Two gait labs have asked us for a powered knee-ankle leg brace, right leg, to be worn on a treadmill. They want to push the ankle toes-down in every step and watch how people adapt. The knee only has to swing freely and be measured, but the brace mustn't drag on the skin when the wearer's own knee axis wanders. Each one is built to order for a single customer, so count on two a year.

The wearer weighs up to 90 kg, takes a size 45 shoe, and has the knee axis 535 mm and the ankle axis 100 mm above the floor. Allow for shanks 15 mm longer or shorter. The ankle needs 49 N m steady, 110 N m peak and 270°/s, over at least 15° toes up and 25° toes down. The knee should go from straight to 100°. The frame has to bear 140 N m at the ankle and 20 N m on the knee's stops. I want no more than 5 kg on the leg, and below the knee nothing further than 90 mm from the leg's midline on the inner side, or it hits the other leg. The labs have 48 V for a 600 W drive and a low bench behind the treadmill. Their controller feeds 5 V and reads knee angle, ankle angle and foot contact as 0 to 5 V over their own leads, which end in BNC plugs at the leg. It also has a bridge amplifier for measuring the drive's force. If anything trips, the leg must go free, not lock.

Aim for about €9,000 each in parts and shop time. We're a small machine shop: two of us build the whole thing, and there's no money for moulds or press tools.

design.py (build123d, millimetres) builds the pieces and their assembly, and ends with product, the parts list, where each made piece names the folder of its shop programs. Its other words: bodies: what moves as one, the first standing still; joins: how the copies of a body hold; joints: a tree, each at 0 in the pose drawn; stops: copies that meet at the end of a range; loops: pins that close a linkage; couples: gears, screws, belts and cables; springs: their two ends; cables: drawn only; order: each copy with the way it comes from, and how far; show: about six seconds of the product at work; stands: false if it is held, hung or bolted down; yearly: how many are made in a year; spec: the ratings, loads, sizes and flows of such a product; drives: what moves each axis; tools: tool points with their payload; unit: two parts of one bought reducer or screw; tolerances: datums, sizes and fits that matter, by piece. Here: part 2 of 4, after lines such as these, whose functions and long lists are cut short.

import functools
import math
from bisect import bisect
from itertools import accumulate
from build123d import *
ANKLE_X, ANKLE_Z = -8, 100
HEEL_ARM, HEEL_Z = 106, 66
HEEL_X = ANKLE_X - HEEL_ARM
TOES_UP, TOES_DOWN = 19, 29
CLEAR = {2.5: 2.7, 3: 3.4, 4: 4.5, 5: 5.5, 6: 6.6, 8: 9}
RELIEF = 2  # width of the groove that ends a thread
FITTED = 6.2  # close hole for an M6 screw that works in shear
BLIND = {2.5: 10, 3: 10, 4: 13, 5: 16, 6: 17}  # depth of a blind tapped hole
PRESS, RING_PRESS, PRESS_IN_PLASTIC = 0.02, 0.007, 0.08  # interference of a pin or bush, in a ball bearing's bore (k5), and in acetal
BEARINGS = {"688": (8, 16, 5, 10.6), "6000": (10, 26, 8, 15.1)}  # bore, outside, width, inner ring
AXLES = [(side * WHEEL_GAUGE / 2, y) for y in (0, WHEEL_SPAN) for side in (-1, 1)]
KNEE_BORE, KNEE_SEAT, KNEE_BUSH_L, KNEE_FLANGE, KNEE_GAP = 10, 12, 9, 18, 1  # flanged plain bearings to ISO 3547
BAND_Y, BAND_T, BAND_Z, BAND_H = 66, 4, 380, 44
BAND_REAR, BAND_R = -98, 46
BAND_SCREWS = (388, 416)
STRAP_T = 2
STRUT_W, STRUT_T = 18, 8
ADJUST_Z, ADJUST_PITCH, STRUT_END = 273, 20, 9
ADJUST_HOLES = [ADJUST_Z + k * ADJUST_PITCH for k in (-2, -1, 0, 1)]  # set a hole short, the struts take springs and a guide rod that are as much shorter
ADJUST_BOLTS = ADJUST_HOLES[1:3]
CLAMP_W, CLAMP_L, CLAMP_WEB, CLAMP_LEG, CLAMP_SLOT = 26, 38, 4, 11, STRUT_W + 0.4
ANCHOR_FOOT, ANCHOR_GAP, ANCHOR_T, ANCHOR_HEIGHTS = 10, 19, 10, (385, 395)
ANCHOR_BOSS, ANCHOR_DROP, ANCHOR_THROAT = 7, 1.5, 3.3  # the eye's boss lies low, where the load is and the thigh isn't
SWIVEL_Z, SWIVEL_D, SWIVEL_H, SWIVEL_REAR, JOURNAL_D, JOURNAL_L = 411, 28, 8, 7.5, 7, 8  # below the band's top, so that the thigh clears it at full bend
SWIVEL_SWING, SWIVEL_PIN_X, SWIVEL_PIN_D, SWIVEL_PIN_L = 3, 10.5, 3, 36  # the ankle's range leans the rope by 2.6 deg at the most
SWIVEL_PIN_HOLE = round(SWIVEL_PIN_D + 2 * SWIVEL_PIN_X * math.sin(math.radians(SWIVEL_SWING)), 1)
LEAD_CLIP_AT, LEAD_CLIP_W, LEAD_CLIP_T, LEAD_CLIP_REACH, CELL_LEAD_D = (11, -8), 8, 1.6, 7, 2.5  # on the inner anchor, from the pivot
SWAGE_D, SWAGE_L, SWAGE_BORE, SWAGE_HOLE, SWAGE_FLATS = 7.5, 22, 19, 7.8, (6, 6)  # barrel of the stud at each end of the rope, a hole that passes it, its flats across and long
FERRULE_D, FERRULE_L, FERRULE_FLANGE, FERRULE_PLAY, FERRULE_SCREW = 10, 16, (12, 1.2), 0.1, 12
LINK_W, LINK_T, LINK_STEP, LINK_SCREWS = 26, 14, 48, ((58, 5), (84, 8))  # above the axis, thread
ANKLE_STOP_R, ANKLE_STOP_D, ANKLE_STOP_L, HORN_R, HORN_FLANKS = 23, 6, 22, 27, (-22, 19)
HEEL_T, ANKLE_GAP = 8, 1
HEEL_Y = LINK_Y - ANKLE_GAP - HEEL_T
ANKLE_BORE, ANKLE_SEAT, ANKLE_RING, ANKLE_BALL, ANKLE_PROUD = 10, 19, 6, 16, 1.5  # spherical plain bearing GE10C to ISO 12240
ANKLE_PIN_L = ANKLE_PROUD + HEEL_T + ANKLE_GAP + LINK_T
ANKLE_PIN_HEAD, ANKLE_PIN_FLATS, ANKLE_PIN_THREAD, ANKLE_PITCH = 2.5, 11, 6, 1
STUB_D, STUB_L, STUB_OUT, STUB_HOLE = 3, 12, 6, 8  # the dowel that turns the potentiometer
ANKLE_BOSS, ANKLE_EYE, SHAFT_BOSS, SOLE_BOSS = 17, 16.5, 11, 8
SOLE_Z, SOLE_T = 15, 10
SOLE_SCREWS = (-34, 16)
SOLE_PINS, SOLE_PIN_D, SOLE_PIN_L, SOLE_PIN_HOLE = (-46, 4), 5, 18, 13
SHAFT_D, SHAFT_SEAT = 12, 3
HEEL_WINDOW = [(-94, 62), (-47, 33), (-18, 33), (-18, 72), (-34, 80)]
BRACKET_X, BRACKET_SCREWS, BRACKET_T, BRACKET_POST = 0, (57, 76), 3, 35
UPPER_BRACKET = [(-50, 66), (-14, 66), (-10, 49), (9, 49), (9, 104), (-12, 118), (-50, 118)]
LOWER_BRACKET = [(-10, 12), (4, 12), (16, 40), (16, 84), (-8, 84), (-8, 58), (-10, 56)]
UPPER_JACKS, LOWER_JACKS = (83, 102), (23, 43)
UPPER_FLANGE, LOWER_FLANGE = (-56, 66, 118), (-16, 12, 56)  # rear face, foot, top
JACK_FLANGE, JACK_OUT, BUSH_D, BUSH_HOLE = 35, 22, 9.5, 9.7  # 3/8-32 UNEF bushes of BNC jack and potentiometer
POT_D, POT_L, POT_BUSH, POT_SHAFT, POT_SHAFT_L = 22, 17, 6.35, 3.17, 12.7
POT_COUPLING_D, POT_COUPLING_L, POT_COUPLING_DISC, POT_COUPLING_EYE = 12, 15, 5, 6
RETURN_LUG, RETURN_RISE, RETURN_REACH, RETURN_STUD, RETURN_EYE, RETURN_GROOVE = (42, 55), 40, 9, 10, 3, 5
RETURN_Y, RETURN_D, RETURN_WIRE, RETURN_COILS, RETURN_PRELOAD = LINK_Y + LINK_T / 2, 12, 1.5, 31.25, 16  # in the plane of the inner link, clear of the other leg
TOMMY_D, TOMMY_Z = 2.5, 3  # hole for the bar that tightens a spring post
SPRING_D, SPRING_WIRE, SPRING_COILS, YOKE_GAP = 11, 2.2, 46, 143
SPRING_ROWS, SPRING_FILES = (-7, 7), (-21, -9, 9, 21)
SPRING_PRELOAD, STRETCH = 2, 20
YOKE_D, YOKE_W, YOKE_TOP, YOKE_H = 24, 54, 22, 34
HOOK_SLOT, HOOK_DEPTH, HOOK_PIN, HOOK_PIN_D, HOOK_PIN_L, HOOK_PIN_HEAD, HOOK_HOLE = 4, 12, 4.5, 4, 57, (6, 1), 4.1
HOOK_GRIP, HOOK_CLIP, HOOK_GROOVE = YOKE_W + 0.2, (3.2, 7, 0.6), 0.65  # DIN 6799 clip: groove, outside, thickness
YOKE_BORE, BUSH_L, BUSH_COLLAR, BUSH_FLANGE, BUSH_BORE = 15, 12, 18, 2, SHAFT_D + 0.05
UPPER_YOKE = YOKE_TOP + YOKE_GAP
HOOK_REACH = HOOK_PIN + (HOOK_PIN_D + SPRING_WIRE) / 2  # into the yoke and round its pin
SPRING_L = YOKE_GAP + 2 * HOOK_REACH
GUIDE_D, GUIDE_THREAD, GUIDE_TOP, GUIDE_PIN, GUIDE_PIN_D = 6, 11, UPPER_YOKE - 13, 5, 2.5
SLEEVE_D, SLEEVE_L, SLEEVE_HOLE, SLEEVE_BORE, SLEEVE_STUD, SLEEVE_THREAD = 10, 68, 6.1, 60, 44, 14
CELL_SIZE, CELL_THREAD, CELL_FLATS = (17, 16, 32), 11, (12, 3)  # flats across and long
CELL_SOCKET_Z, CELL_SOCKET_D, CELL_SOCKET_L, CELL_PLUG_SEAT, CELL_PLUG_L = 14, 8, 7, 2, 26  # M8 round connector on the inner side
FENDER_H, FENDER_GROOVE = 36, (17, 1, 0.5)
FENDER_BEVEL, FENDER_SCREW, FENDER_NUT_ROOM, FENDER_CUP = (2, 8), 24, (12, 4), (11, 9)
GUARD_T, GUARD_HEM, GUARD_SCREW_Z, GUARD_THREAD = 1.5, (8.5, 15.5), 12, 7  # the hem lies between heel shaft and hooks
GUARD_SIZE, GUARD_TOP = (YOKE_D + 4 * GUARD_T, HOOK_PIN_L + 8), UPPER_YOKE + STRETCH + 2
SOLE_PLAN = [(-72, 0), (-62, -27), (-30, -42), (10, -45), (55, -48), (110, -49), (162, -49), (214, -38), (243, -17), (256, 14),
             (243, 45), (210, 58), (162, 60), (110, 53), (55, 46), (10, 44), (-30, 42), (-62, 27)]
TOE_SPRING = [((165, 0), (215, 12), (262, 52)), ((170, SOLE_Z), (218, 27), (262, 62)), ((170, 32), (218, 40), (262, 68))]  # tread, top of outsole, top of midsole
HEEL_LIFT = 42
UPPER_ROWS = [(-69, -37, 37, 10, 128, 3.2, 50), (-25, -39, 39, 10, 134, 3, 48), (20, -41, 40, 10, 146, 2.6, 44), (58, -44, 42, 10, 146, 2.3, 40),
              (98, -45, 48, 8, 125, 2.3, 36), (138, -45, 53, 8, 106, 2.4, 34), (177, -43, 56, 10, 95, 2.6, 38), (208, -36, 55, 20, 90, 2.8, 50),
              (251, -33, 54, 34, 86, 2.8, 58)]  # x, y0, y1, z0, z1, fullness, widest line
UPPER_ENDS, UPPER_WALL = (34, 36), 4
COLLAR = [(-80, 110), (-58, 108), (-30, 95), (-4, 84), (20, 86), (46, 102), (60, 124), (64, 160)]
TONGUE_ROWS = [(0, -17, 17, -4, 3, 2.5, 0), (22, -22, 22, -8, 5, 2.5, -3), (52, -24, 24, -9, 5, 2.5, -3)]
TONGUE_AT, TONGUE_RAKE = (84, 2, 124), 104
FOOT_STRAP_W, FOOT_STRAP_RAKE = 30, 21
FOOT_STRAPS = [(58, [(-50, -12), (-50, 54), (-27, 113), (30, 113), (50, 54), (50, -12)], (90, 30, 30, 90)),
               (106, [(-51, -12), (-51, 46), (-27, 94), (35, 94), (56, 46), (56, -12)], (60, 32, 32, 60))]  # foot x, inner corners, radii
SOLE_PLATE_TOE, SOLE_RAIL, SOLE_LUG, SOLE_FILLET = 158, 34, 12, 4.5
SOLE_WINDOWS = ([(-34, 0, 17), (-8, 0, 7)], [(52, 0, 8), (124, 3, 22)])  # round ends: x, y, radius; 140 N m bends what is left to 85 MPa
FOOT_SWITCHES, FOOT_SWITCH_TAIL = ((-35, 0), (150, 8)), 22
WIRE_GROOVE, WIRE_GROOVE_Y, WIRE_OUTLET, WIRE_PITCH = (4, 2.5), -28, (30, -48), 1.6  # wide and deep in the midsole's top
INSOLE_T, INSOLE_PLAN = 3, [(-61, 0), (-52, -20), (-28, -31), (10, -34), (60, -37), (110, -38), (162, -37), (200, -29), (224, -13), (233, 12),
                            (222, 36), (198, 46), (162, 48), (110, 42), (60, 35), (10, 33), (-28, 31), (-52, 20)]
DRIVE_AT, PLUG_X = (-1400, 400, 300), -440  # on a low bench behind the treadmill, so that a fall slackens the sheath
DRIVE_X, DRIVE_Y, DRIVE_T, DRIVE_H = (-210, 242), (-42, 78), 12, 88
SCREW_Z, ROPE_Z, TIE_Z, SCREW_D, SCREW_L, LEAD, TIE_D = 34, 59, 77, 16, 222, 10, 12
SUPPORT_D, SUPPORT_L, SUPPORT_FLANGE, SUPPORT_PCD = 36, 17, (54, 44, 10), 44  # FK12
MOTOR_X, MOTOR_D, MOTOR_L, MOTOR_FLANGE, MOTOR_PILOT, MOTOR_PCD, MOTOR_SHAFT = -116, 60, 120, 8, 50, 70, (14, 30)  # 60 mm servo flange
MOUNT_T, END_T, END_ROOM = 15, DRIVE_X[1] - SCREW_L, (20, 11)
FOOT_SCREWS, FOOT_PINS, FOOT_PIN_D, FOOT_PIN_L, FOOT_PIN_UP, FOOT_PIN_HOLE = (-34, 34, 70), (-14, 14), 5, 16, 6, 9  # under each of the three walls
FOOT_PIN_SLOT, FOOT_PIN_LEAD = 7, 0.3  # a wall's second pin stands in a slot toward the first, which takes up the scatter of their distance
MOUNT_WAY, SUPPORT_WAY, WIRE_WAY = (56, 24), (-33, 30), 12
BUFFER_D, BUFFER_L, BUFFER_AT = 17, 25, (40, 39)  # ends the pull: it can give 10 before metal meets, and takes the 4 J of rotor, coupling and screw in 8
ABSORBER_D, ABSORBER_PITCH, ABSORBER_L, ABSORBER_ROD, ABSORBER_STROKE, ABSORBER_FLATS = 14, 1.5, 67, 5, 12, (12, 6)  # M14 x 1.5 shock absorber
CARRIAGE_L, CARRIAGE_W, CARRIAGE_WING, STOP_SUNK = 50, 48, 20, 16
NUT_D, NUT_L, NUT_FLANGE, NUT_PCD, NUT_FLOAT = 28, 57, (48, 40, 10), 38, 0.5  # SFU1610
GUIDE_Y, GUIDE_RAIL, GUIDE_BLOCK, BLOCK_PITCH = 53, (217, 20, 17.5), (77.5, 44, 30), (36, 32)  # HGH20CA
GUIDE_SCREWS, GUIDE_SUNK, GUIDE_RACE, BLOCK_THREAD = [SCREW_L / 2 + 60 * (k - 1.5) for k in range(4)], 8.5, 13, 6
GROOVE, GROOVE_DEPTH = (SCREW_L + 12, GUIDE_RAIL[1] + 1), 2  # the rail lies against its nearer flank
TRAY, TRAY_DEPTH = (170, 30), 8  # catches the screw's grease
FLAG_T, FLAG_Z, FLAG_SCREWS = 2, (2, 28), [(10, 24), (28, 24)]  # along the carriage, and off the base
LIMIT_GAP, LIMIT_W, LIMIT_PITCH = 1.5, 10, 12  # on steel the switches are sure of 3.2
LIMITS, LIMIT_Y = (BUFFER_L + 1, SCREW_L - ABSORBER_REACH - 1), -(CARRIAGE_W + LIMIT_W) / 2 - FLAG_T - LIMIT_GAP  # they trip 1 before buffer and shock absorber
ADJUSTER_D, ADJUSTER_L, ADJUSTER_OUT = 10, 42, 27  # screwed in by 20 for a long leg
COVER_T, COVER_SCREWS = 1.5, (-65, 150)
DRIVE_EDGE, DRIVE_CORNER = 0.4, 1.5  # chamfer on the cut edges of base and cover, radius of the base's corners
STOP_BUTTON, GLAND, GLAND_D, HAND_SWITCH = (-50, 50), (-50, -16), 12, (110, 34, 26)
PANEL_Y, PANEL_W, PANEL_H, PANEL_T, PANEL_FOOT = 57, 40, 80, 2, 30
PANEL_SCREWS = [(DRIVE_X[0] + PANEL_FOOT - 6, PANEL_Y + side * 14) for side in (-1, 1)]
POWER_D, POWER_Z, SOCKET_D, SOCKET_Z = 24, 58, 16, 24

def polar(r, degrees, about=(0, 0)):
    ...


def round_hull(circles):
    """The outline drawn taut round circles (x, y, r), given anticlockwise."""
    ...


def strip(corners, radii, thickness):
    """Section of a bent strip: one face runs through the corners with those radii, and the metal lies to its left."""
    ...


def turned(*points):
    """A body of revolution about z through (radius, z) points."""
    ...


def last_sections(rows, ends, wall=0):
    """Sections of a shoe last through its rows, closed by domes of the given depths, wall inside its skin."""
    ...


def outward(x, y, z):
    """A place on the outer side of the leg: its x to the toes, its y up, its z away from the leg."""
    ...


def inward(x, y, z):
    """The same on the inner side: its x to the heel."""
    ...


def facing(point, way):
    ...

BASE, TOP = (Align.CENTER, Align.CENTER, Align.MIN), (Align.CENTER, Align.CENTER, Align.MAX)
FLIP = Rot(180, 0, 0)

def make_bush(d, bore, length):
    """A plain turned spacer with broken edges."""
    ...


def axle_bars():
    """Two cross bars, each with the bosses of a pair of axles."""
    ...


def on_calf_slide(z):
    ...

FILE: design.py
def make_calf_upright():
    """Base of the calf slide and upper half of the outer strut, with its row of holes for the wearer's length."""
    bars, (x, end) = axle_bars(), on_calf_slide(ADJUST_HOLES[0] - STRUT_END)
    with BuildPart() as upright:
        with BuildSketch() as outline:
            add(bars)
            Polygon((x - STRUT_W / 2, 0), (x + STRUT_W / 2, 0), (x + STRUT_W / 2, end), (x - STRUT_W / 2, end), align=None)
            fillet([v for v in outline.vertices() if abs(abs(v.X - x) - STRUT_W / 2) < 0.01 and 0 < v.Y < end], 5)
            fillet(outline.vertices().group_by(Axis.Y)[-1], 3)
        extrude(amount=-STRUT_T)
        with Locations(*AXLES):
            Hole(2.5)
        with Locations(*map(on_calf_slide, BAND_SCREWS)):
            Hole(3)
        with Locations(*map(on_calf_slide, ADJUST_HOLES)):
            Hole(FITTED / 2)
    return upright.part


INNER_UPRIGHT_ENDS = (ADJUST_HOLES[0] - STRUT_END, BAND_Z + BAND_H)
LOWER_STRUT_ENDS = (ANKLE_Z + LINK_STEP + 0.5, ADJUST_Z + STRUT_END)


def make_inner_upright():
    low, high = INNER_UPRIGHT_ENDS
    with BuildPart() as upright:
        with Locations((0, (low + high) / 2)):
            Box(STRUT_W, high - low, STRUT_T, align=BASE)
        with Locations(*[(0, z) for z in BAND_SCREWS]):
            Hole(3)
        with Locations(*[(0, z) for z in ADJUST_HOLES]):
            Hole(FITTED / 2)
    return upright.part


def make_lower_strut():
    low, high = LOWER_STRUT_ENDS
    with BuildPart() as strut:
        with Locations((0, (low + high) / 2)):
            Box(STRUT_W, high - low, STRUT_T, align=BASE)
        with Locations(*[(0, z) for z in ADJUST_BOLTS]):
            Hole(3)
        for rise, thread in LINK_SCREWS:
            with Locations((0, ANKLE_Z + rise)):
                Hole(thread / 2)
    return strut.part


def make_strut_clamp():
    """A channel that keeps the two halves of the strut in line."""
    with BuildPart() as clamp:
        with BuildSketch(Plane.XY.offset(-CLAMP_LEG)):
            RectangleRounded(CLAMP_W, CLAMP_L, 2)
        extrude(amount=CLAMP_LEG + CLAMP_WEB)
        Box(CLAMP_SLOT, CLAMP_L, CLAMP_LEG, align=TOP, mode=Mode.SUBTRACT)
        with GridLocations(0, ADJUST_PITCH, 1, 2):
            Hole(CLEAR[6] / 2)
    return clamp.part


SWIVEL_AT = Pos(HEEL_X, 0, SWIVEL_Z)


def make_sheath_anchor():
    """One of two brackets that carry the sheath's push into the band; the fender rises between them. The inner one carries the clip of the load cell's lead."""
    face, foot, top, chin = BAND_REAR - HEEL_X, BAND_Z - SWIVEL_Z, ANCHOR_BOSS - ANCHOR_DROP, -ANCHOR_BOSS - ANCHOR_DROP
    back = face - ANCHOR_FOOT
    with BuildPart() as anchor:
        with BuildSketch() as outline:
            with BuildLine():
                Polyline((0, chin), (back, chin), (back, foot), (face, foot), (face, top), (0, top))
                CenterArc((0, -ANCHOR_DROP), ANCHOR_BOSS, 90, 180)
            make_face()
            fillet([v for v in outline.vertices() if v.X > back - 0.1 and v.Y > foot + 1], ANCHOR_THROAT)
        extrude(amount=ANCHOR_T)
        Hole(JOURNAL_D / 2)
        with Locations((SWIVEL_PIN_X, 0)):
            Hole((SWIVEL_PIN_D - PRESS) / 2)
        with Locations(LEAD_CLIP_AT):
            Hole(1.5)
        with Locations(*[facing((face, z - SWIVEL_Z, ANCHOR_T / 2), (1, 0, 0)) for z in ANCHOR_HEIGHTS]):
            Hole(CLEAR[4] / 2)
    return anchor.part


SWIVEL_W = ANCHOR_GAP - 0.2


def swivel_blank():
    """A barrel with a journal at each end, and the set screw's thread down the inner one."""
    half, r = SWIVEL_W / 2, JOURNAL_D / 2 - 0.025
    side = [(SWIVEL_D / 2, half - 0.3), (SWIVEL_D / 2 - 0.3, half), (r, half), (r, half + JOURNAL_L - 0.5), (r - 0.5, half + JOURNAL_L), (0, half + JOURNAL_L)]
    with BuildPart() as blank:
        add(turned(*[(r, -z) for r, z in reversed(side)], *side))
        Cylinder(1.5, half + JOURNAL_L, align=TOP, mode=Mode.SUBTRACT)
    return blank.part


def make_sheath_swivel():
    """Rocks between the anchors as far as the rope leans. A pin through its nose stops it there, so that the sheath can't fold it and takes the knee's bend itself."""
    blank, (flange, flange_t) = swivel_blank(), FERRULE_FLANGE
    with BuildPart() as swivel:
        add(blank)
        with Locations((-SWIVEL_REAR, 0)):
            Box(SWIVEL_D, SWIVEL_H, 2 * (SWIVEL_W + JOURNAL_L), align=(Align.MIN, Align.CENTER, Align.CENTER), mode=Mode.INTERSECT)
        with Locations(facing((0, SWIVEL_H / 2, 0), (0, 1, 0))):
            CounterBoreHole((FERRULE_D + FERRULE_PLAY) / 2, (flange + FERRULE_PLAY) / 2, flange_t)
        with Locations((SWIVEL_PIN_X, 0)):
            Hole(SWIVEL_PIN_HOLE / 2)
    return swivel.part


# ================================================================ ankle and heel frame
RETURN_POST_HOLE = facing((-LINK_W / 2, RETURN_RISE, LINK_T / 2), (-1, 0, 0))  # in front on the inner link


def make_ankle_link():
    top = LINK_SCREWS[1][0]
    with BuildPart() as link:
        with BuildSketch():
            with Locations((0, top / 2)):
                SlotCenterToCenter(top, LINK_W, rotation=90)
        extrude(amount=LINK_T)
        with Locations((0, LINK_STEP)):
            Box(LINK_W, top, STRUT_T, align=(Align.CENTER, Align.MIN, Align.MIN), mode=Mode.SUBTRACT)
        Hole(ANKLE_BORE / 2)
        for rise, thread in LINK_SCREWS:
            with Locations((0, rise)):
                Hole(CLEAR[thread] / 2)
        with Locations(facing((0, ANKLE_STOP_R, 0), (0, 0, -1))):
            Hole((ANKLE_STOP_D - PRESS) / 2)
        with Locations(RETURN_POST_HOLE):
            Hole(2.5, BLIND[5])
    return link.part


def from_ankle(x, z):
    return x - ANKLE_X, z - ANKLE_Z


SOLE_SCREW_Z = SOLE_Z + SOLE_T / 2


def heel_plate(more_bosses, tapped):
    """Lever from the ankle bearing back to the heel shaft and down to the sole plate. Its two horns stop the link's pin."""
    bosses = [(*from_ankle(HEEL_X, HEEL_Z), SHAFT_BOSS), *[(*from_ankle(x, SOLE_SCREW_Z), SOLE_BOSS) for x in (SOLE_PINS[0], SOLE_SCREWS[1])], *more_bosses, (0, 0, ANKLE_BOSS)]
    outline, (fore, aft) = round_hull(bosses), (90 - TOES_UP, 90 + TOES_DOWN)
    with BuildPart() as plate:
        with BuildSketch() as sketch:
            add(outline)
            with BuildSketch(mode=Mode.PRIVATE) as horns:
                Circle(HORN_R)
                with Locations((sum(HORN_FLANKS) / 2, 0)):
                    Rectangle(HORN_FLANKS[1] - HORN_FLANKS[0], 2 * HORN_R, mode=Mode.INTERSECT)
            add(horns.sketch)
            fillet([v for v in sketch.vertices() if round(v.X, 2) in HORN_FLANKS and math.hypot(v.X, v.Y) < HORN_R - 1], 3.5)
            SlotArc(Edge.make_circle(ANKLE_STOP_R, start_angle=fore + 0.5, end_angle=aft - 0.5), ANKLE_STOP_D + 0.4, mode=Mode.SUBTRACT)
            Polygon((0, ANKLE_STOP_R), *[polar(r, a) for r, a in ((ANKLE_STOP_R, fore), (2 * HORN_R, fore), (2 * HORN_R, aft), (ANKLE_STOP_R, aft))], align=None, mode=Mode.SUBTRACT)
            with BuildSketch(mode=Mode.PRIVATE) as window:
                Polygon(*[from_ankle(x, z) for x, z in HEEL_WINDOW], align=None)
                fillet(window.vertices(), 5)
            add(window.sketch, mode=Mode.SUBTRACT)
        extrude(amount=HEEL_T)
        seat = (ANKLE_SEAT - PRESS) / 2
        add(turned((0, 0), (seat + 0.3, 0), (seat, 0.3), (seat, ANKLE_RING), (0, ANKLE_RING)), mode=Mode.SUBTRACT)
        Hole(ANKLE_EYE / 2)
        with Locations(facing((*from_ankle(HEEL_X, HEEL_Z), 0), (0, 0, -1))):
            CounterBoreHole(CLEAR[6] / 2, SHAFT_D / 2, SHAFT_SEAT)
        with Locations(*[from_ankle(x, SOLE_SCREW_Z) for x in SOLE_SCREWS]):
            Hole(CLEAR[5] / 2)
        with Locations(*[from_ankle(x, SOLE_SCREW_Z) for x in SOLE_PINS]):
            Hole(SOLE_PIN_D / 2)
        with Locations(*tapped):
            Hole(2.5)
    return plate.part


BRACKET_HOLES = [from_ankle(BRACKET_X, z) for z in BRACKET_SCREWS]


def make_outer_heel_plate():
    return heel_plate([(*from_ankle(SOLE_SCREWS[1], 80), SOLE_BOSS)], BRACKET_HOLES)


def make_inner_heel_plate():
    plate = heel_plate([(*from_ankle(*RETURN_LUG), 7)], [from_ankle(*RETURN_LUG)])
    with BuildPart() as mirrored:
        add(plate)
        mirror(about=Plane.YZ, mode=Mode.REPLACE)
    return mirrored.part


def make_ankle_pin():
    """Screwed flush into the link, it clamps the bearing's ball to it. On the outer side its end takes the potentiometer's dowel."""
    end, head, r = ANKLE_PIN_L, -ANKLE_PIN_HEAD, ANKLE_BORE / 2
    thread = end - ANKLE_PIN_THREAD
    with BuildPart() as pin:
        add(turned((0, head), (6.2, head), (6.5, head + 0.3), (6.5, 0), (r, 0), (r, thread - RELIEF), (r - 0.75, thread - RELIEF), (r - 0.75, thread), (r, thread),
                   (r, end - 0.75), (r - 0.75, end), (0, end)))
        with Locations((0, 0, end)):
            Hole((STUB_D - PRESS) / 2, STUB_HOLE)
        with Locations(*[(side * (ANKLE_PIN_FLATS / 2 + 2), 0, head) for side in (-1, 1)]):
            Box(4, 14, ANKLE_PIN_HEAD, align=BASE, mode=Mode.SUBTRACT)
    return pin.part


def make_ankle_spacer():
    return make_bush(13.5, ANKLE_BORE + 0.1, HEEL_T - ANKLE_RING - ANKLE_PROUD + ANKLE_GAP)


def make_bracket_post():
    return make_bush(10, 5.2, BRACKET_POST)


def jack_bracket(corners, flange, jacks, more_holes):
    """A plate with a flange at its rear edge, bent away from the leg, for two BNC jacks."""
    rear, low, high = flange
    bend = strip([(rear, JACK_FLANGE), (rear, 0), (rear + 3 * BRACKET_T, 0)], 2 * BRACKET_T, BRACKET_T)
    with BuildPart() as bracket:
        with BuildSketch() as plate:
            Polygon(*corners, align=None)
            fillet([v for v in plate.vertices() if v.X > corners[0][0] + 3], 3)
        extrude(amount=BRACKET_T)
        with BuildSketch(Plane.XZ.offset(-high)):
            add(bend)
        extrude(amount=high - low)
        fillet(bracket.edges().filter_by(Axis.X).group_by(Axis.Z)[-1], 4)
        with Locations(*[facing((rear, z, JACK_OUT), (-1, 0, 0)) for z in jacks]):
            Hole(BUSH_HOLE / 2, 2 * BRACKET_T)
        for x, z, d in [*[(BRACKET_X, z, CLEAR[5]) for z in BRACKET_SCREWS], *more_holes]:
            with Locations((x, z)):
                Hole(d / 2)
    return bracket.part


def make_upper_jack_bracket():
    return jack_bracket(UPPER_BRACKET, UPPER_FLANGE, UPPER_JACKS, [(ANKLE_X, ANKLE_Z, BUSH_HOLE)])


def make_lower_jack_bracket():
    return jack_bracket(LOWER_BRACKET, LOWER_FLANGE, LOWER_JACKS, [])


def make_heel_shaft():
    half = HEEL_Y + SHAFT_SEAT
    with BuildPart() as shaft:
        Cylinder(SHAFT_D / 2 - 0.025, 2 * half)
        chamfer(shaft.edges().filter_by(GeomType.CIRCLE), 0.5)
        with Locations(Pos(0, 0, half), FLIP * Pos(0, 0, half)):
            Hole(3, BLIND[6])
    return shaft.part


def spring_post(stud, profile, hole_d, hole_z):
    """A post for the return spring, with an M5 stud under its seat and a hole across it."""
    with BuildPart() as post:
        add(turned((0, -stud), (1.9, -stud), (2.5, 0.6 - stud), (2.5, -RELIEF), (1.9, -RELIEF), (1.9, 0), (4.5, 0), *profile, (0, profile[-1][1])))
        with Locations(facing((0, 0, hole_z), (1, 0, 0))):
            Cylinder(hole_d / 2, 10, mode=Mode.SUBTRACT)
    return post.part


def make_upper_spring_post():  # the hook goes through its eye
    top = RETURN_REACH + 3.5
    return spring_post(RETURN_STUD, [(4.5, 4), (3, 4), (3, top - 0.5), (2.5, top)], RETURN_EYE, RETURN_REACH)


def make_lower_spring_post():  # the hook lies in its groove
    reach, neck = RETURN_Y - HEEL_Y - HEEL_T, RETURN_GROOVE / 2
    return spring_post(HEEL_T, [(4.5, reach - 1), (neck, reach - 1), (neck, reach + 1), (3.5, reach + 1), (3.5, reach + 2.5), (3, reach + 3)], TOMMY_D, TOMMY_Z)


UPPER_POST_AT = Location(Plane((ANKLE_X + LINK_W / 2, RETURN_Y, ANKLE_Z + RETURN_RISE), x_dir=(0, 1, 0), z_dir=(1, 0, 0)))
RETURN_ENDS = [(ANKLE_X + LINK_W / 2 + RETURN_REACH, RETURN_Y, ANKLE_Z + RETURN_RISE), (RETURN_LUG[0], RETURN_Y, RETURN_LUG[1])]
RETURN_WAY = (Vector(RETURN_ENDS[1]) - Vector(RETURN_ENDS[0])).normalized()
RETURN_L = round(math.dist(*RETURN_ENDS) + (RETURN_GROOVE + RETURN_WIRE) / 2, 1)  # from the eye to the far side of the groove
RETURN_AT = Location(Plane(RETURN_ENDS[0], x_dir=(0, 1, 0), z_dir=RETURN_WAY))


def coil(d, wire, coils, length, reach):
    """An extension spring. Its length takes in both hooks, to the middle of their wire; an odd quarter of a coil crosses them."""
    mean = (d - wire) / 2
    with BuildPart() as spring:
        with Locations((0, 0, reach)):
            Cylinder(d / 2, length - 2 * reach, align=BASE)
            Hole(d / 2 - wire)
        with Locations(Pos(0, 0, mean) * Rot(90, 0, 0), Pos(0, 0, length - mean) * Rot(0, 0, 360 * coils) * Rot(90, 0, 0)):
            Torus(mean, wire / 2)
        Box(2 * d, 2 * d, length, align=BASE, mode=Mode.INTERSECT)
    return spring.part


def make_return_spring():  # lifts the toes and keeps the rope taut
    return coil(RETURN_D, RETURN_WIRE, RETURN_COILS, RETURN_L, RETURN_D - 2 * RETURN_WIRE)


# ================================================================ shoe and sole plate
def strap_sides(k):
    """y of the two edges of the sole plate that foot strap k is screwed to."""
    return FOOT_STRAPS[k][1][0][0], FOOT_STRAPS[k][1][-1][0]


SOLE_THREADS = (([facing((x, side * HEEL_Y, SOLE_T / 2), (0, side, 0)) for x in SOLE_SCREWS for side in (-1, 1)], 5),
                ([facing((FOOT_STRAPS[k][0], y, SOLE_T / 2), (0, y, 0)) for k in (0, 1) for y in strap_sides(k)], 4))
SOLE_PIN_HOLES = [facing((x, side * HEEL_Y, SOLE_T / 2), (0, side, 0)) for side in (-1, 1) for x in SOLE_PINS]
STRAP_PLACES = [Pos(0, 0, SOLE_Z) * place for place in SOLE_THREADS[1][0]]


def sole_plate_outline():
    """A lug each side for each pair of pin and screw, and for each strap."""
    rear, front = SOLE_PINS[0] - SOLE_LUG / 2, SOLE_SCREWS[1]
    lugs = [((pin + screw) / 2, 0, screw - pin + SOLE_LUG, 2 * HEEL_Y) for pin, screw in zip(SOLE_PINS, SOLE_SCREWS)]
    lugs += [(x, sum(strap_sides(k)) / 2, SOLE_LUG, strap_sides(k)[1] - strap_sides(k)[0]) for k, (x, _, _) in enumerate(FOOT_STRAPS)]
    with BuildSketch() as outline:
        Polygon((rear, -SOLE_RAIL + 4), (front, -SOLE_RAIL - 4), (SOLE_PLATE_TOE, -SOLE_RAIL + 6), (SOLE_PLATE_TOE, SOLE_RAIL + 2),
                (front, SOLE_RAIL + 4), (rear, SOLE_RAIL - 4), align=None)
        fillet(outline.vertices().group_by(Axis.X)[-1], 12)
        for x, y, length, width in lugs:
            with Locations((x, y)):
                Rectangle(length, width)
        fillet([v for v in outline.vertices() if rear + 1 < v.X < SOLE_PLATE_TOE - 20 and abs(v.Y) < HEEL_Y - 1], SOLE_FILLET)
    return outline.sketch


def make_sole_plate():  # let into the midsole
    outline, windows = sole_plate_outline(), [round_hull(ends) for ends in SOLE_WINDOWS]
    with BuildPart() as plate:
        with BuildSketch():
            add(outline)
            add(windows, mode=Mode.SUBTRACT)
        extrude(amount=SOLE_T)
        for places, d in SOLE_THREADS:
            with Locations(*places):
                Hole(d / 2, BLIND[d])
        with Locations(*SOLE_PIN_HOLES):
            Hole((SOLE_PIN_D - PRESS) / 2, SOLE_PIN_HOLE)
    return plate.part


def below(line):
    """All that lies under one of the sole's three side lines."""
    start, middle, end = TOE_SPRING[line]
    heel = [(-90, HEEL_LIFT), (0, HEEL_LIFT)] if line == 2 else [(-90, start[1])]
    with BuildPart() as region:
        with BuildSketch(Plane.XZ):
            with BuildLine():
                Polyline(end, (end[0], -20), (-90, -20), *heel, start)
                Spline(start, middle, end, tangents=[(1, 0), (1, 1)], tangent_scalars=[1, 1])
            make_face()
        extrude(amount=80, both=True)
    return region.part


def sole_layer(line):
    upper, lower = below(line + 1), below(line)
    with BuildPart() as layer:
        with BuildSketch():
            with BuildLine():
                Spline(*SOLE_PLAN, periodic=True)
            make_face()
        extrude(amount=70)
        add(upper, mode=Mode.INTERSECT)
        add(lower, mode=Mode.SUBTRACT)
    return layer.part


def make_outsole():
    return sole_layer(0)


FOOTBED_SLOPE = (HEEL_LIFT - TOE_SPRING[2][0][1]) / TOE_SPRING[2][0][0]


def footbed(x):
    return HEEL_LIFT - max(x, 0) * FOOTBED_SLOPE


FOOT_SWITCH_PLACES = [Location((x, y, footbed(x)), (0, math.degrees(math.atan(FOOTBED_SLOPE)) * (x > 0), 0)) for x, y in FOOT_SWITCHES]


def wire_way(k):
    """From the tail of foot switch k along the midsole's edge, and out under the upper."""
    (x, y), out = FOOT_SWITCHES[k], WIRE_OUTLET[0] + (2 * k - 1) * WIRE_PITCH
    with BuildLine() as path:
        FilletPolyline((x, y - FOOT_SWITCH_TAIL + 2), (x, WIRE_GROOVE_Y), (out, WIRE_GROOVE_Y), (out, WIRE_OUTLET[1]), radius=6)
    return path.wire()


def make_midsole():
    """The shoemaker slices off the outsole, lets the sole plate into the midsole, and grooves its top for the foot switches' wires."""
    layer, outline, floor, ways = sole_layer(1), sole_plate_outline(), Pos(0, 0, -WIRE_GROOVE[1]) * below(2), [wire_way(k) for k in (0, 1)]
    with BuildPart() as midsole:
        add(layer)
        with BuildSketch(Plane.XY.offset(SOLE_Z)):
            add(outline)
        extrude(amount=SOLE_T, mode=Mode.SUBTRACT)
        with BuildPart(mode=Mode.SUBTRACT):
            with BuildSketch():
                for path in ways:
                    trace(path, WIRE_GROOVE[0])
            extrude(amount=2 * HEEL_LIFT)
            add(floor, mode=Mode.SUBTRACT)
    return midsole.part


def make_insole():
    """The shoe's sock liner, glued back over switches and wires."""
    sole, switch = below(2), make_foot_switch()
    with BuildPart() as insole:
        with BuildSketch():
            with BuildLine():
                Spline(*INSOLE_PLAN, periodic=True)
            make_face()
        extrude(amount=70)
        add(Pos(0, 0, INSOLE_T) * sole, mode=Mode.INTERSECT)
        add([sole, *[place * switch for place in FOOT_SWITCH_PLACES]], mode=Mode.SUBTRACT)
    return insole.part


def make_shoe_upper():
    sole = below(2)
    with BuildPart() as upper:
        loft(last_sections(UPPER_ROWS, UPPER_ENDS))
        loft(last_sections(UPPER_ROWS, UPPER_ENDS, UPPER_WALL), mode=Mode.SUBTRACT)
        add(sole, mode=Mode.SUBTRACT)
        with BuildSketch(Plane.XZ):
            with BuildLine():
                Spline(*COLLAR)
                Polyline(COLLAR[-1], (COLLAR[0][0], COLLAR[-1][1]), COLLAR[0])
            make_face()
        extrude(amount=60, both=True, mode=Mode.SUBTRACT)
        with Locations(Location(TONGUE_AT, (0, -TONGUE_RAKE, 0)) * FLIP):
            add(make_tongue())
    return upper.part


def make_tongue():
    with BuildPart() as tongue:
        loft(last_sections(TONGUE_ROWS, (8, 12)))
    return tongue.part


def foot_strap_plane(k):
    up = polar(1, 90 - FOOT_STRAP_RAKE)
    return Plane((FOOT_STRAPS[k][0], 0, SOLE_SCREW_Z), x_dir=(0, 1, 0), z_dir=(up[1], 0, -up[0]))


def foot_strap(k):
    """Elastic webbing over the instep, screwed to both edges of the sole plate."""
    x, corners, radii = FOOT_STRAPS[k]
    section = strip([(y, z - 6 * (z < 0)) for y, z in corners], radii, STRAP_T)
    with BuildPart() as strap:
        with BuildSketch(foot_strap_plane(k)):
            add(section)
        extrude(amount=FOOT_STRAP_W / 2, both=True)
        split(bisect_by=Plane.XY.offset(SOLE_Z - 1))
        with Locations(outward(x, 0, SOLE_SCREW_Z)):
            Hole(CLEAR[4] / 2)
    return strap.part


def make_instep_strap():
    return foot_strap(0)


def make_forefoot_strap():
    return foot_strap(1)


# ================================================================ spring bank
BANK_AT = Pos(HEEL_X, 0, HEEL_Z)

GUIDE_PIN_Z = GUIDE_TOP - GUIDE_PIN
SLEEVE_TOP = UPPER_YOKE - 1.6
GUARD_SCREWS = [facing((side * YOKE_D / 2, 0, GUARD_SCREW_Z), (side, 0, 0)) for side in (-1, 1)]


def hook_holes(z, side=-1):
    return [(outward if side < 0 else inward)(x, side * YOKE_W / 2, z) for x in SPRING_ROWS]


HOOK_PIN_PLACES = [BANK_AT * place for z in (YOKE_TOP - HOOK_PIN, UPPER_YOKE + HOOK_PIN) for place in hook_holes(z)]


def hook_comb(face, way):
    """What a yoke gives up to the springs' hooks: four slots, and two holes right through for the pins that are slid in after the hooks."""
    with BuildPart() as comb:
        with Locations(*[(0, y, face + way * HOOK_DEPTH / 2) for y in SPRING_FILES]):
            Box(2 * YOKE_D, HOOK_SLOT, HOOK_DEPTH)
        with Locations(*hook_holes(face + way * HOOK_PIN)):
            Cylinder(HOOK_HOLE / 2, YOKE_W, align=TOP)
    return comb.part


def make_lower_yoke():
    comb = hook_comb(YOKE_TOP, -1)
    with BuildPart() as yoke:
        with BuildSketch(Plane.XZ):
            Circle(YOKE_D / 2)
            Rectangle(YOKE_D, YOKE_TOP, align=(Align.CENTER, Align.MIN))
            Circle(YOKE_BORE / 2, mode=Mode.SUBTRACT)
        extrude(amount=YOKE_W / 2, both=True)
        add(comb, mode=Mode.SUBTRACT)
        with Locations((0, 0, YOKE_TOP)):
            Hole(2.5, YOKE_TOP)
        with Locations(*GUARD_SCREWS):
            Hole(1.5, GUARD_THREAD)
    return yoke.part


def make_yoke_bush():
    """Flanged bearing of the lower yoke."""
    collar, r = BUSH_FLANGE, (YOKE_BORE + 2 * PRESS) / 2
    with BuildPart() as bush:
        add(turned((0, -BUSH_L), (r - 0.5, -BUSH_L), (r, 0.5 - BUSH_L), (r, 0), (BUSH_COLLAR / 2, 0), (BUSH_COLLAR / 2, collar - 0.5), (BUSH_COLLAR / 2 - 0.5, collar), (0, collar)))
        Hole(BUSH_BORE / 2)
    return bush.part


def make_shaft_spacer():
    """Keeps the bank in the middle of the heel shaft."""
    return make_bush(YOKE_BORE, SHAFT_D + 0.1, HEEL_Y - YOKE_W / 2 - BUSH_FLANGE - 0.2)


def make_upper_yoke():
    comb = hook_comb(0, 1)
    with BuildPart() as yoke:
        with BuildSketch():
            RectangleRounded(YOKE_D, YOKE_W, 2)
        extrude(amount=YOKE_H / 2)
        for z, depth, width in ((YOKE_H / 2, YOKE_D, YOKE_W), (YOKE_H, CELL_SIZE[0] + 2, CELL_SIZE[1] + 4)):
            with BuildSketch(Plane.XY.offset(z)):
                RectangleRounded(depth, width, 2 if z < YOKE_H else 5)
        loft()
        add(comb, mode=Mode.SUBTRACT)
        Hole(3.2)
    return yoke.part


def make_bank_spring():
    return coil(SPRING_D, SPRING_WIRE, SPRING_COILS, SPRING_L, HOOK_REACH)


def make_spring_guard():
    """A webbing sleeve, closed by hook and loop, that keeps skin out and a broken spring in. Its hem is turned in to the lower yoke; the upper one slides in it."""
    low, hem = GUARD_HEM
    with BuildPart() as guard:
        with BuildSketch(Plane.XY.offset(low)):
            RectangleRounded(*GUARD_SIZE, 4)
            Rectangle(YOKE_D, GUARD_SIZE[1] - 2 * GUARD_T, mode=Mode.SUBTRACT)
        extrude(amount=hem - low)
        with BuildSketch(Plane.XY.offset(hem)):
            RectangleRounded(*GUARD_SIZE, 4)
            offset(amount=-GUARD_T, mode=Mode.SUBTRACT)
        extrude(amount=GUARD_TOP - hem)
        with Locations(*GUARD_SCREWS):
            Cylinder(CLEAR[3] / 2, 6 * GUARD_T, mode=Mode.SUBTRACT)
    return guard.part


def make_guide_rod():
    low, neck, r = YOKE_TOP - GUIDE_THREAD, YOKE_TOP - RELIEF, GUIDE_D / 2
    with BuildPart() as rod:
        add(turned((0, low), (1.9, low), (2.5, low + 0.6), (2.5, neck), (1.9, neck), (1.9, YOKE_TOP), (r, YOKE_TOP), (r, GUIDE_TOP - 0.5), (r - 0.5, GUIDE_TOP), (0, GUIDE_TOP)))
        with Locations(facing((0, 0, GUIDE_PIN_Z), (1, 0, 0))):
            Cylinder((GUIDE_PIN_D - PRESS) / 2, 2 * GUIDE_D, mode=Mode.SUBTRACT)
    return rod.part


def make_guide_sleeve():
    """Hangs the upper yoke on the load cell. The rod's pin in its slot holds the springs' preload and limits their stretch."""
    r, top = SLEEVE_D / 2, SLEEVE_STUD
    with BuildPart() as sleeve:
        add(turned((0, -SLEEVE_L), (r - 0.5, -SLEEVE_L), (r, 0.5 - SLEEVE_L), (r, 0), (3, 0), (3, top - 0.7), (2.3, top), (0, top)))
        with Locations(facing((0, 0, -SLEEVE_L), (0, 0, -1))):
            Hole(SLEEVE_HOLE / 2, SLEEVE_BORE)
        with BuildSketch(Plane.YZ):
            with Locations((0, GUIDE_PIN_Z - SLEEVE_TOP - STRETCH / 2)):
                SlotOverall(STRETCH + GUIDE_PIN_D, GUIDE_PIN_D + 0.1, rotation=90)
        extrude(amount=SLEEVE_D, both=True, mode=Mode.SUBTRACT)
    return sleeve.part


FENDER_THREAD = facing((-CELL_SIZE[0] / 2, 0, FENDER_SCREW), (-1, 0, 0))
FENDER_SKIRT, FENDER_SLOT, FENDER_BORE = CELL_FLATS[1] - 0.1, CELL_FLATS[0] + 0.1, SWAGE_D + 0.1


def make_stud_fender():
    """Locks the rope's stud to the load cell: its skirt straddles the cell's flats, and its set screw bears on a flat of the stud.
    Its bevel leads it past the calf band; its top takes the ferrule's nose and meets the swivel, which ends the pull on the heel."""
    (depth, width, _), (back, down), (groove_z, groove_w, groove_depth) = CELL_SIZE, FENDER_BEVEL, FENDER_GROOVE
    front = depth / 2
    with BuildPart() as fender:
        with BuildSketch(Plane.XZ):
            Polygon((-front, -FENDER_SKIRT), (front, -FENDER_SKIRT), (front, FENDER_H - down), (front - back, FENDER_H), (1 - front, FENDER_H), (-front, FENDER_H - 1), align=None)
        extrude(amount=width / 2, both=True)
        for side in fender.faces().filter_by(Axis.Y):
            chamfer([e for e in fender.edges() if abs(e.center().Y - side.center().Y) < 0.01 and e.center().Z > 0], 1)
        Box(depth, FENDER_SLOT, FENDER_SKIRT, align=TOP, mode=Mode.SUBTRACT)
        with Locations(FLIP):
            CounterBoreHole(FENDER_BORE / 2, FENDER_NUT_ROOM[0] / 2, FENDER_NUT_ROOM[1])
        with Locations((0, 0, FENDER_H)):
            Hole(FENDER_CUP[0] / 2, FENDER_CUP[1])
        with Locations(*[(0, side * width / 2, groove_z) for side in (-1, 1)]):
            Box(depth, 2 * groove_depth, groove_w, mode=Mode.SUBTRACT)
        with Locations(FENDER_THREAD):
            Hole(1.5, front)
    return fender.part


# ================================================================ bench drive
DRIVE = Location(DRIVE_AT)
ALONG = Location(Plane.YZ)  # z along the screw, y up
NUT_SCREWS, MOTOR_SCREWS, SUPPORT_BOLTS = ([polar(pcd / 2, a, (0, SCREW_Z)) for a in (45, 135, 225, 315)] for pcd in (NUT_PCD, MOTOR_PCD, SUPPORT_PCD))
BLOCK_SCREWS = [(i * BLOCK_PITCH[0] / 2, GUIDE_Y + j * BLOCK_PITCH[1] / 2) for i in (-1, 1) for j in (-1, 1)]
LIMIT_SCREWS = [(x + side * LIMIT_PITCH / 2, LIMIT_Y) for x in LIMITS for side in (-1, 1)]
WALLS = (MOTOR_X + MOUNT_T / 2, -END_T / 2, SCREW_L + END_T / 2)
WALL_SCREWS, WALL_PINS = ([(x, y) for x in WALLS for y in row] for row in (FOOT_SCREWS, FOOT_PINS))
COVER_HOLES = [((x, y, -DRIVE_T / 2), (0, side, 0)) for x in COVER_SCREWS for y, side in zip(DRIVE_Y, (-1, 1))]
BENCH_HOLES = [(-170, -28), (-150, 66), (100, -24), (180, 24)]
WING_Z = GUIDE_BLOCK[2] - GROOVE_DEPTH
WING_HOLES = [facing((y, WING_Z + CARRIAGE_WING, CARRIAGE_L / 2 + x), (0, 1, 0)) for x, y in BLOCK_SCREWS]
FLAG_THREADS = [facing((-CARRIAGE_W / 2, z, x), (-1, 0, 0)) for x, z in FLAG_SCREWS]
BASE_THREADS = ((BENCH_HOLES, 6), (PANEL_SCREWS, 4), (LIMIT_SCREWS, 3), ([(x, GUIDE_Y) for x in GUIDE_SCREWS], 5))
SUNK_HEAD = 2.24 * 6  # ISO 10642 M6
DRIVE_W, DRIVE_MID = DRIVE_Y[1] - DRIVE_Y[0], sum(DRIVE_Y) / 2


def make_drive_base():
    """Two pins place each wall, and a groove the rail, so that motor, screw and rail lie in line."""
    with BuildPart() as base:
        with Locations((sum(DRIVE_X) / 2, DRIVE_MID)):
            Box(DRIVE_X[1] - DRIVE_X[0], DRIVE_W, DRIVE_T, align=TOP)
        fillet(base.edges().filter_by(Axis.Z), DRIVE_CORNER)
        with BuildSketch():
            with Locations((SCREW_L / 2, GUIDE_Y + (GROOVE[1] - GUIDE_RAIL[1]) / 2)):
                RectangleRounded(*GROOVE, 5.5)
        extrude(amount=-GROOVE_DEPTH, mode=Mode.SUBTRACT)
        with BuildSketch():
            with Locations((SCREW_L / 2, 0)):
                RectangleRounded(*TRAY, 6)
        extrude(amount=-TRAY_DEPTH, mode=Mode.SUBTRACT)
        underside, *_, top = base.edges().group_by(Axis.Z)
        chamfer(underside + top, DRIVE_EDGE)
        for spots, d in BASE_THREADS:
            with Locations(*spots):
                Hole(d / 2)
        with Locations(*WALL_PINS):
            Hole((FOOT_PIN_D - PRESS) / 2)
        with Locations(*[facing((x, y, -DRIVE_T), (0, 0, -1)) for x, y in WALL_SCREWS]):
            CounterSinkHole(CLEAR[6] / 2, SUNK_HEAD / 2, counter_sink_angle=90)
        with Locations(*[facing(*hole) for hole in COVER_HOLES]):
            Hole(1.5, BLIND[3])
    return base.part


def wall_foot(row, thickness):
    return [facing((y, 0, thickness / 2), (0, -1, 0)) for y in row]


def drive_wall(thickness, threads, holes):
    """A plate across the drive, screwed to the base and set on its two pins by a hole and a slot; threads and holes are (place, diameter)."""
    with BuildPart() as wall:
        with BuildSketch() as outline:
            with Locations((DRIVE_MID, 0)):
                Rectangle(DRIVE_W, DRIVE_H, align=(Align.CENTER, Align.MIN))
            fillet(outline.vertices().group_by(Axis.Y)[-1], 2)
        extrude(amount=thickness)
        for spot, d in [*threads, *holes]:
            with Locations(spot):
                Hole(d / 2)
        with Locations(*wall_foot(FOOT_SCREWS, thickness)):
            Hole(3, BLIND[6])
        with BuildSketch(Plane.XZ):
            with Locations((FOOT_PINS[0], thickness / 2)):
                Circle(FOOT_PIN_D / 2)
            with Locations((FOOT_PINS[1], thickness / 2)):
                SlotOverall(FOOT_PIN_SLOT, FOOT_PIN_D)
        extrude(amount=-FOOT_PIN_HOLE, mode=Mode.SUBTRACT)
        chamfer(wall.edges(Select.LAST).group_by(Axis.Y)[0], FOOT_PIN_LEAD)
    return wall.part


TIE_HOLE, BUFFER_THREAD, ABSORBER_THREAD = ((0, TIE_Z), CLEAR[6]), (BUFFER_AT, 4), (BUFFER_AT, ABSORBER_D)
MOUNT_CUTS = [(spot, 5) for spot in MOTOR_SCREWS], [(MOUNT_WAY, WIRE_WAY)]
SUPPORT_CUTS = [*[(spot, 4) for spot in SUPPORT_BOLTS], BUFFER_THREAD], [TIE_HOLE, (SUPPORT_WAY, WIRE_WAY)]
END_CUTS = [((0, ROPE_Z), ADJUSTER_D), ABSORBER_THREAD], [TIE_HOLE]


def bored_wall(thickness, cuts, d, *floor):
    """A wall with a seat on the screw's axis, which has a lead-in and goes through or ends in the steps of floor."""
    wall, r = drive_wall(thickness, *cuts), d / 2
    floor = floor or [(r, thickness)]
    with BuildPart() as bored:
        add(wall)
        with Locations((0, SCREW_Z)):
            add(turned((0, 0), (r + 0.3, 0), (r, 0.3), *floor, (0, floor[-1][1])), mode=Mode.SUBTRACT)
    return bored.part


def make_motor_mount():
    return bored_wall(MOUNT_T, MOUNT_CUTS, MOTOR_PILOT)


def make_support_block():
    """Carries the screw's fixed bearing, whose flange the rope's pull presses on it."""
    return bored_wall(END_T, SUPPORT_CUTS, SUPPORT_D)


def make_end_block():
    """Carries the screw's floating bearing and takes the sheath's push."""
    _, d, width, _ = BEARINGS["6000"]
    return bored_wall(END_T, END_CUTS, d, (d / 2, width + 0.5), (END_ROOM[0] / 2, width + 0.5), (END_ROOM[0] / 2, END_ROOM[1]))


def make_tie_rod():
    """Props the end block against the support block, so that the sheath's push doesn't bow the base."""
    with BuildPart() as rod:
        Cylinder(TIE_D / 2, SCREW_L, align=BASE)
        chamfer(rod.edges().filter_by(GeomType.CIRCLE), 0.5)
        with Locations(Pos(0, 0, SCREW_L), FLIP):
            Hole(3, BLIND[6])
    return rod.part


def make_carriage():
    """The rope's stud is nutted to it; the thick wing hands the rope's moment to the guide block. The ball nut floats in its bore until it is screwed tight."""
    with BuildPart() as carriage:
        with BuildSketch() as outline:
            with Locations((0, 4)):
                Rectangle(CARRIAGE_W, ROPE_Z + 5, align=(Align.CENTER, Align.MIN))
            with Locations((0, WING_Z)):
                Rectangle(GUIDE_Y + GUIDE_BLOCK[1] / 2, CARRIAGE_WING, align=Align.MIN)
            fillet(outline.vertices().group_by(Axis.Y)[-1], 12)
            fillet([v for v in outline.vertices() if abs(v.X - CARRIAGE_W / 2) < 0.01 and WING_Z - 1 < v.Y < WING_Z + CARRIAGE_WING + 1], 6.3)
        extrude(amount=CARRIAGE_L)
        with Locations((0, SCREW_Z)):
            Hole((NUT_D + NUT_FLOAT) / 2)
        with Locations(*[(x, y, CARRIAGE_L) for x, y in NUT_SCREWS]):
            Hole(2.5, BLIND[5])
        with Locations((0, ROPE_Z, CARRIAGE_L)):
            CounterBoreHole(FITTED / 2, SWAGE_HOLE / 2, STOP_SUNK)
        with Locations(*WING_HOLES):
            Hole(CLEAR[5] / 2, CARRIAGE_WING + 1)
        with Locations(*FLAG_THREADS):
            Hole(1.5, BLIND[3])
    return carriage.part


def make_switch_flag():
    """The steel that the travel switches sense, as long as the carriage; they would not reach its aluminium."""
    with BuildPart() as flag:
        with BuildSketch():
            with Locations((CARRIAGE_L / 2, sum(FLAG_Z) / 2)):
                RectangleRounded(CARRIAGE_L, FLAG_Z[1] - FLAG_Z[0], 1.5)
        extrude(amount=FLAG_T)
        with Locations(*FLAG_SCREWS):
            Hole(CLEAR[3] / 2)
    return flag.part


def make_drive_cover():
    """Closes screw and coupling in; the motor stands in the open air behind it."""
    low, (near, far) = 0.5 - DRIVE_T, DRIVE_Y
    section = strip([(near, low), (near, DRIVE_H), (far, DRIVE_H), (far, low)], COVER_T, COVER_T)
    with BuildPart() as cover:
        with BuildSketch(Plane.YZ.offset(MOTOR_X)):
            add(section)
        extrude(amount=DRIVE_X[1] - MOTOR_X)
        skin = [cover.faces().sort_by(axis)[end] for axis, end in ((Axis.Y, 0), (Axis.Z, -1), (Axis.Y, -1))]
        chamfer([e for face in skin for e in face.edges() if e.length < DRIVE_X[1] - MOTOR_X - 1 or e.center().Z < 0], DRIVE_EDGE)
        with Locations(*[facing(*hole) for hole in COVER_HOLES]):
            Cylinder(CLEAR[3] / 2, 4 * COVER_T, mode=Mode.SUBTRACT)
        for spot, d in ((STOP_BUTTON, SOCKET_D), (GLAND, GLAND_D)):
            with Locations((*spot, DRIVE_H)):
                Cylinder(d / 2 + 0.1, 4 * COVER_T, mode=Mode.SUBTRACT)
    return cover.part


def make_socket_panel():
    rear = DRIVE_X[0]
    section = strip([(rear, PANEL_H), (rear, 0), (rear + PANEL_FOOT, 0)], 2 * PANEL_T, PANEL_T)
    with BuildPart() as panel:
        with BuildSketch(Plane.XZ.offset(-PANEL_Y)):
            add(section)
        extrude(amount=PANEL_W / 2, both=True)
        fillet(panel.edges().filter_by(Axis.X).group_by(Axis.Z)[-1], 6)
        with Locations(*PANEL_SCREWS):
            Hole(CLEAR[4] / 2)
        for z, d in ((POWER_Z, POWER_D), (SOCKET_Z, SOCKET_D)):
            with Locations(facing((rear, PANEL_Y, z), (-1, 0, 0))):
                Hole(d / 2 + 0.1, 2 * PANEL_T)
    return panel.part


# ================================================================ bought parts
def hexagon(across_flats):
    with BuildSketch() as outline:
        RegularPolygon(across_flats / 2, 6, major_radius=False)
    return outline.sketch


HEADS = {"ISO4762": {2.5: (4.5, 2.5, 2), 3: (5.5, 3, 2.5), 4: (7, 4, 3), 5: (8.5, 5, 4), 6: (10, 6, 5)},
         "ISO7380": {3: (5.7, 1.65, 2), 4: (7.6, 2.2, 2.5), 5: (9.5, 2.75, 3), 6: (10.5, 3.3, 4), 8: (14, 4.4, 5)},
         "ISO7045": {4: (8, 3.1, 0), 5: (9.5, 3.7, 0)}, "ISO4017": {6: (10, 4, 0)}, "ISO10642": {6: (SUNK_HEAD, 0, 4)},
         "ISO4026": {3: (0, 0, 1.5), 4: (0, 0, 2)}}  # across, high, key


@functools.cache
def make_screw(name):
    standard, size = name.split(" M")
    d, length = map(float, size.split("x"))
    across, high, key = HEADS[standard][d]
    key_shape = hexagon(key or across)
    with BuildPart() as screw:
        Cylinder(d / 2, length, align=TOP)
        chamfer(screw.edges().sort_by(Axis.Z)[0], 0.12 * d)
        if standard == "ISO4762":
            Cylinder(across / 2, high, align=BASE)
        elif standard == "ISO4017":
            extrude(key_shape, high)
        elif standard == "ISO10642":
            Cone(d / 2, across / 2, (across - d) / 2, align=TOP)
        elif high:
            skirt = high * (0.15 if key else 0.42)
            with BuildSketch(Plane.XZ):
                with BuildLine():
                    Polyline((across / 4, high), (0, high), (0, 0), (across / 2, 0), (across / 2, skirt))
                    RadiusArc((across / 4, high), (across / 2, skirt), across / 2)
                make_face()
            revolve(axis=Axis.Z)
        if key:
            with Locations((0, 0, high)):
                add(extrude(key_shape, -0.4 * d, mode=Mode.PRIVATE), mode=Mode.SUBTRACT)
        elif standard == "ISO7045":
            with Locations(Pos(0, 0, high), Location((0, 0, high), 90)):
                Box(d, d / 5, high / 2, align=TOP, mode=Mode.SUBTRACT)
    return screw.part


@functools.cache
def make_nut(d, across_flats, high):
    outline = hexagon(across_flats)
    with BuildPart() as nut:
        extrude(outline, high)
        Hole(d / 2)
    return nut.part


@functools.cache
def make_ring(bore, d, high):
    with BuildPart() as ring:
        Cylinder(d / 2, high, align=BASE)
        if bore:
            Hole(bore / 2)
    return ring.part


def make_inner_ring(size):
    bore, _, width, shoulder = BEARINGS[size]
    return make_ring(bore, shoulder, width)


def make_outer_ring(size):
    _, d, width, shoulder = BEARINGS[size]
    return make_ring(shoulder + 0.04, d, width)


def make_knee_bush():
    """Its flange lies on z = 0, with the sleeve below."""
    with BuildPart() as bush:
        Cylinder(KNEE_FLANGE / 2, KNEE_GAP, align=BASE)
        Cylinder(KNEE_SEAT / 2, KNEE_BUSH_L - KNEE_GAP, align=TOP)
        Hole(KNEE_BORE / 2)
    return bush.part


def make_ankle_inner_ring():
    with BuildPart() as ring:
        Sphere(ANKLE_BALL / 2)
        Cylinder(ANKLE_BALL, ANKLE_RING + 2 * ANKLE_PROUD, mode=Mode.INTERSECT)
        Hole(ANKLE_BORE / 2)
    return ring.part


def make_ankle_outer_ring():
    with BuildPart() as ring:
        Cylinder(ANKLE_SEAT / 2, ANKLE_RING)
        Sphere(ANKLE_BALL / 2 + 0.02, mode=Mode.SUBTRACT)
    return ring.part


def make_rivet(grip):
    with BuildPart() as rivet:
        add(turned((0, 2.4), (2, 1.9), (3.5, 0), (2, 0), (2, -grip), (3.5, -grip), (2, -grip - 1.9), (0, -grip - 2.4)))
    return rivet.part


def make_potentiometer():
    with BuildPart() as pot:
        Cylinder(POT_D / 2, POT_L, align=BASE)
        fillet(pot.edges().sort_by(Axis.Z)[-1], 1)
        Cylinder(BUSH_D / 2, POT_BUSH, align=TOP)
        with Locations((0, 0, POT_L)), PolarLocations(6, 3, 30):
            Cylinder(0.9, 4, align=BASE)
        with Locations((0, 0, 4)):
            Cylinder(POT_SHAFT / 2 + 0.03, 4 + POT_BUSH, align=TOP, mode=Mode.SUBTRACT)
    return pot.part


RESISTOR_L = 15
POT_SET_SCREWS = [facing((d / 2 + 3, 0, z), (1, 0, 0)) for d, z in ((STUB_D, 2.5), (POT_SHAFT, POT_COUPLING_L - 2.5))]


def make_pot_coupling():
    """An Oldham coupling: its disc slides between two hubs as the link tilts on the ankle's ball, and passes only the angle."""
    with BuildPart() as coupling:
        Cylinder(POT_COUPLING_D / 2, POT_COUPLING_L, align=BASE)
        with Locations((0, 0, POT_COUPLING_L)):
            CounterBoreHole(STUB_D / 2, POT_SHAFT / 2, POT_COUPLING_L / 2)
        with Locations((0, 0, POT_COUPLING_L / 2)):
            Cylinder(POT_COUPLING_EYE / 2, POT_COUPLING_DISC, mode=Mode.SUBTRACT)
        with Locations(*POT_SET_SCREWS):
            Cylinder(1.5, 8, mode=Mode.SUBTRACT)
    return coupling.part


def make_resistor():
    """A lead at each end, the first from z = 0."""
    with BuildPart() as resistor:
        add(turned((0, 0), (0.3, 0), (0.3, 5), (1.15, 5), (1.15, 11.5), (0.3, 11.5), (0.3, RESISTOR_L), (0, RESISTOR_L)))
    return resistor.part


def make_bnc_jack():
    """Its flange lies on z = 0, with the barrel above and the threaded bush and solder cup below."""
    with BuildPart() as jack:
        add(turned((0, -19), (1, -19), (1, -13), (3.5, -13), (3.5, -9), (BUSH_D / 2, -9), (BUSH_D / 2, 0), (6.35, 0), (6.35, 2), (4.8, 2), (4.8, 13), (0, 13)))
    return jack.part


def make_bnc_plug():
    with BuildPart() as plug:
        add(turned((4.8, 3), (6.4, 3), (6.4, 9), (7.2, 9.5), (7.2, 16), (6.4, 16.5), (5, 16.5), (5, 19), (0, 19), (0, 13), (4.8, 13)))
        with Locations((0, 0, 13)), PolarLocations(7.4, 18):
            Box(1, 0.8, 7, mode=Mode.SUBTRACT)
    return plug.part


BOOT_END, TAG_T, TAG_EYE = 42, 0.5, (9.5, 0)


def make_solder_tag():
    with BuildPart() as tag:
        with BuildSketch():
            Circle(6.35)
            with Locations((TAG_EYE[0] / 2, 0)):
                SlotCenterToCenter(TAG_EYE[0], 4)
            Circle(BUSH_HOLE / 2, mode=Mode.SUBTRACT)
            with Locations(TAG_EYE):
                Circle(0.9, mode=Mode.SUBTRACT)
        extrude(amount=TAG_T)
    return tag.part


def make_bnc_boot():
    with BuildPart() as boot:
        add(turned((0, 19), (5, 19), (5, 27), (2.8, BOOT_END), (0, BOOT_END)))
    return boot.part


def make_cable_tag():
    with BuildPart() as tag:
        Cylinder(2.3, 14, align=BASE)
        Box(0.6, 13, 14, align=(Align.CENTER, Align.MIN, Align.MIN))
        Hole(1.5)
    return tag.part


def make_foot_switch():
    with BuildPart() as switch:
        with BuildSketch():
            Circle(9)
            Rectangle(7, FOOT_SWITCH_TAIL, align=(Align.CENTER, Align.MAX))
        extrude(amount=0.5)
    return switch.part


def make_hook_pin():
    """A clevis pin: its head lies on z = 0, and its clip's groove is beyond the yoke."""
    r, (head, high), neck = HOOK_PIN_D / 2 - 0.02, HOOK_PIN_HEAD, HOOK_CLIP[0] / 2
    with BuildPart() as pin:
        add(turned((0, -HOOK_PIN_L), (r - 1, -HOOK_PIN_L), (r, 1 - HOOK_PIN_L), (r, -HOOK_GRIP - HOOK_GROOVE), (neck, -HOOK_GRIP - HOOK_GROOVE), (neck, -HOOK_GRIP), (r, -HOOK_GRIP),
                   (r, 0), (head / 2, 0), (head / 2, high - 0.4), (head / 2 - 0.4, high), (0, high)))
    return pin.part


def make_hook_clip():
    groove, across, thick = HOOK_CLIP
    with BuildPart() as clip:
        Cylinder(across / 2, thick, align=BASE)
        Hole(groove / 2)
        Box(across, 0.84 * groove, thick, align=(Align.MIN, Align.CENTER, Align.MIN), mode=Mode.SUBTRACT)
    return clip.part


CELL_SOCKET = facing((0, CELL_SIZE[1] / 2, CELL_SOCKET_Z), (0, 1, 0))


def make_load_cell():
    (depth, width, length), (across, long) = CELL_SIZE, CELL_FLATS
    with BuildPart() as cell:
        Box(depth, width, length, align=BASE)
        chamfer(cell.edges().filter_by(Axis.Z), 1)
        with Locations(*[(0, side * (across + width) / 2, length) for side in (-1, 1)]):
            Box(depth, width, long, align=TOP, mode=Mode.SUBTRACT)
        with Locations(Pos(0, 0, length), FLIP):
            Hole(3, CELL_THREAD)
        with Locations(CELL_SOCKET):
            Cylinder(CELL_SOCKET_D / 2, CELL_SOCKET_L, align=BASE)
    return cell.part


def make_cell_plug():
    r, deep = CELL_SOCKET_D / 2, CELL_SOCKET_L - CELL_PLUG_SEAT
    with BuildPart() as plug:
        add(turned((r, 0), (r + 1, 0), (r + 1, 8), (r + 0.3, 8), (r + 0.3, 18), (2.2, CELL_PLUG_L), (0, CELL_PLUG_L), (0, deep), (r, deep)))
    return plug.part


LEAD_CLIP_EYE = (LEAD_CLIP_REACH, (CELL_LEAD_D + LEAD_CLIP_T) / 2)
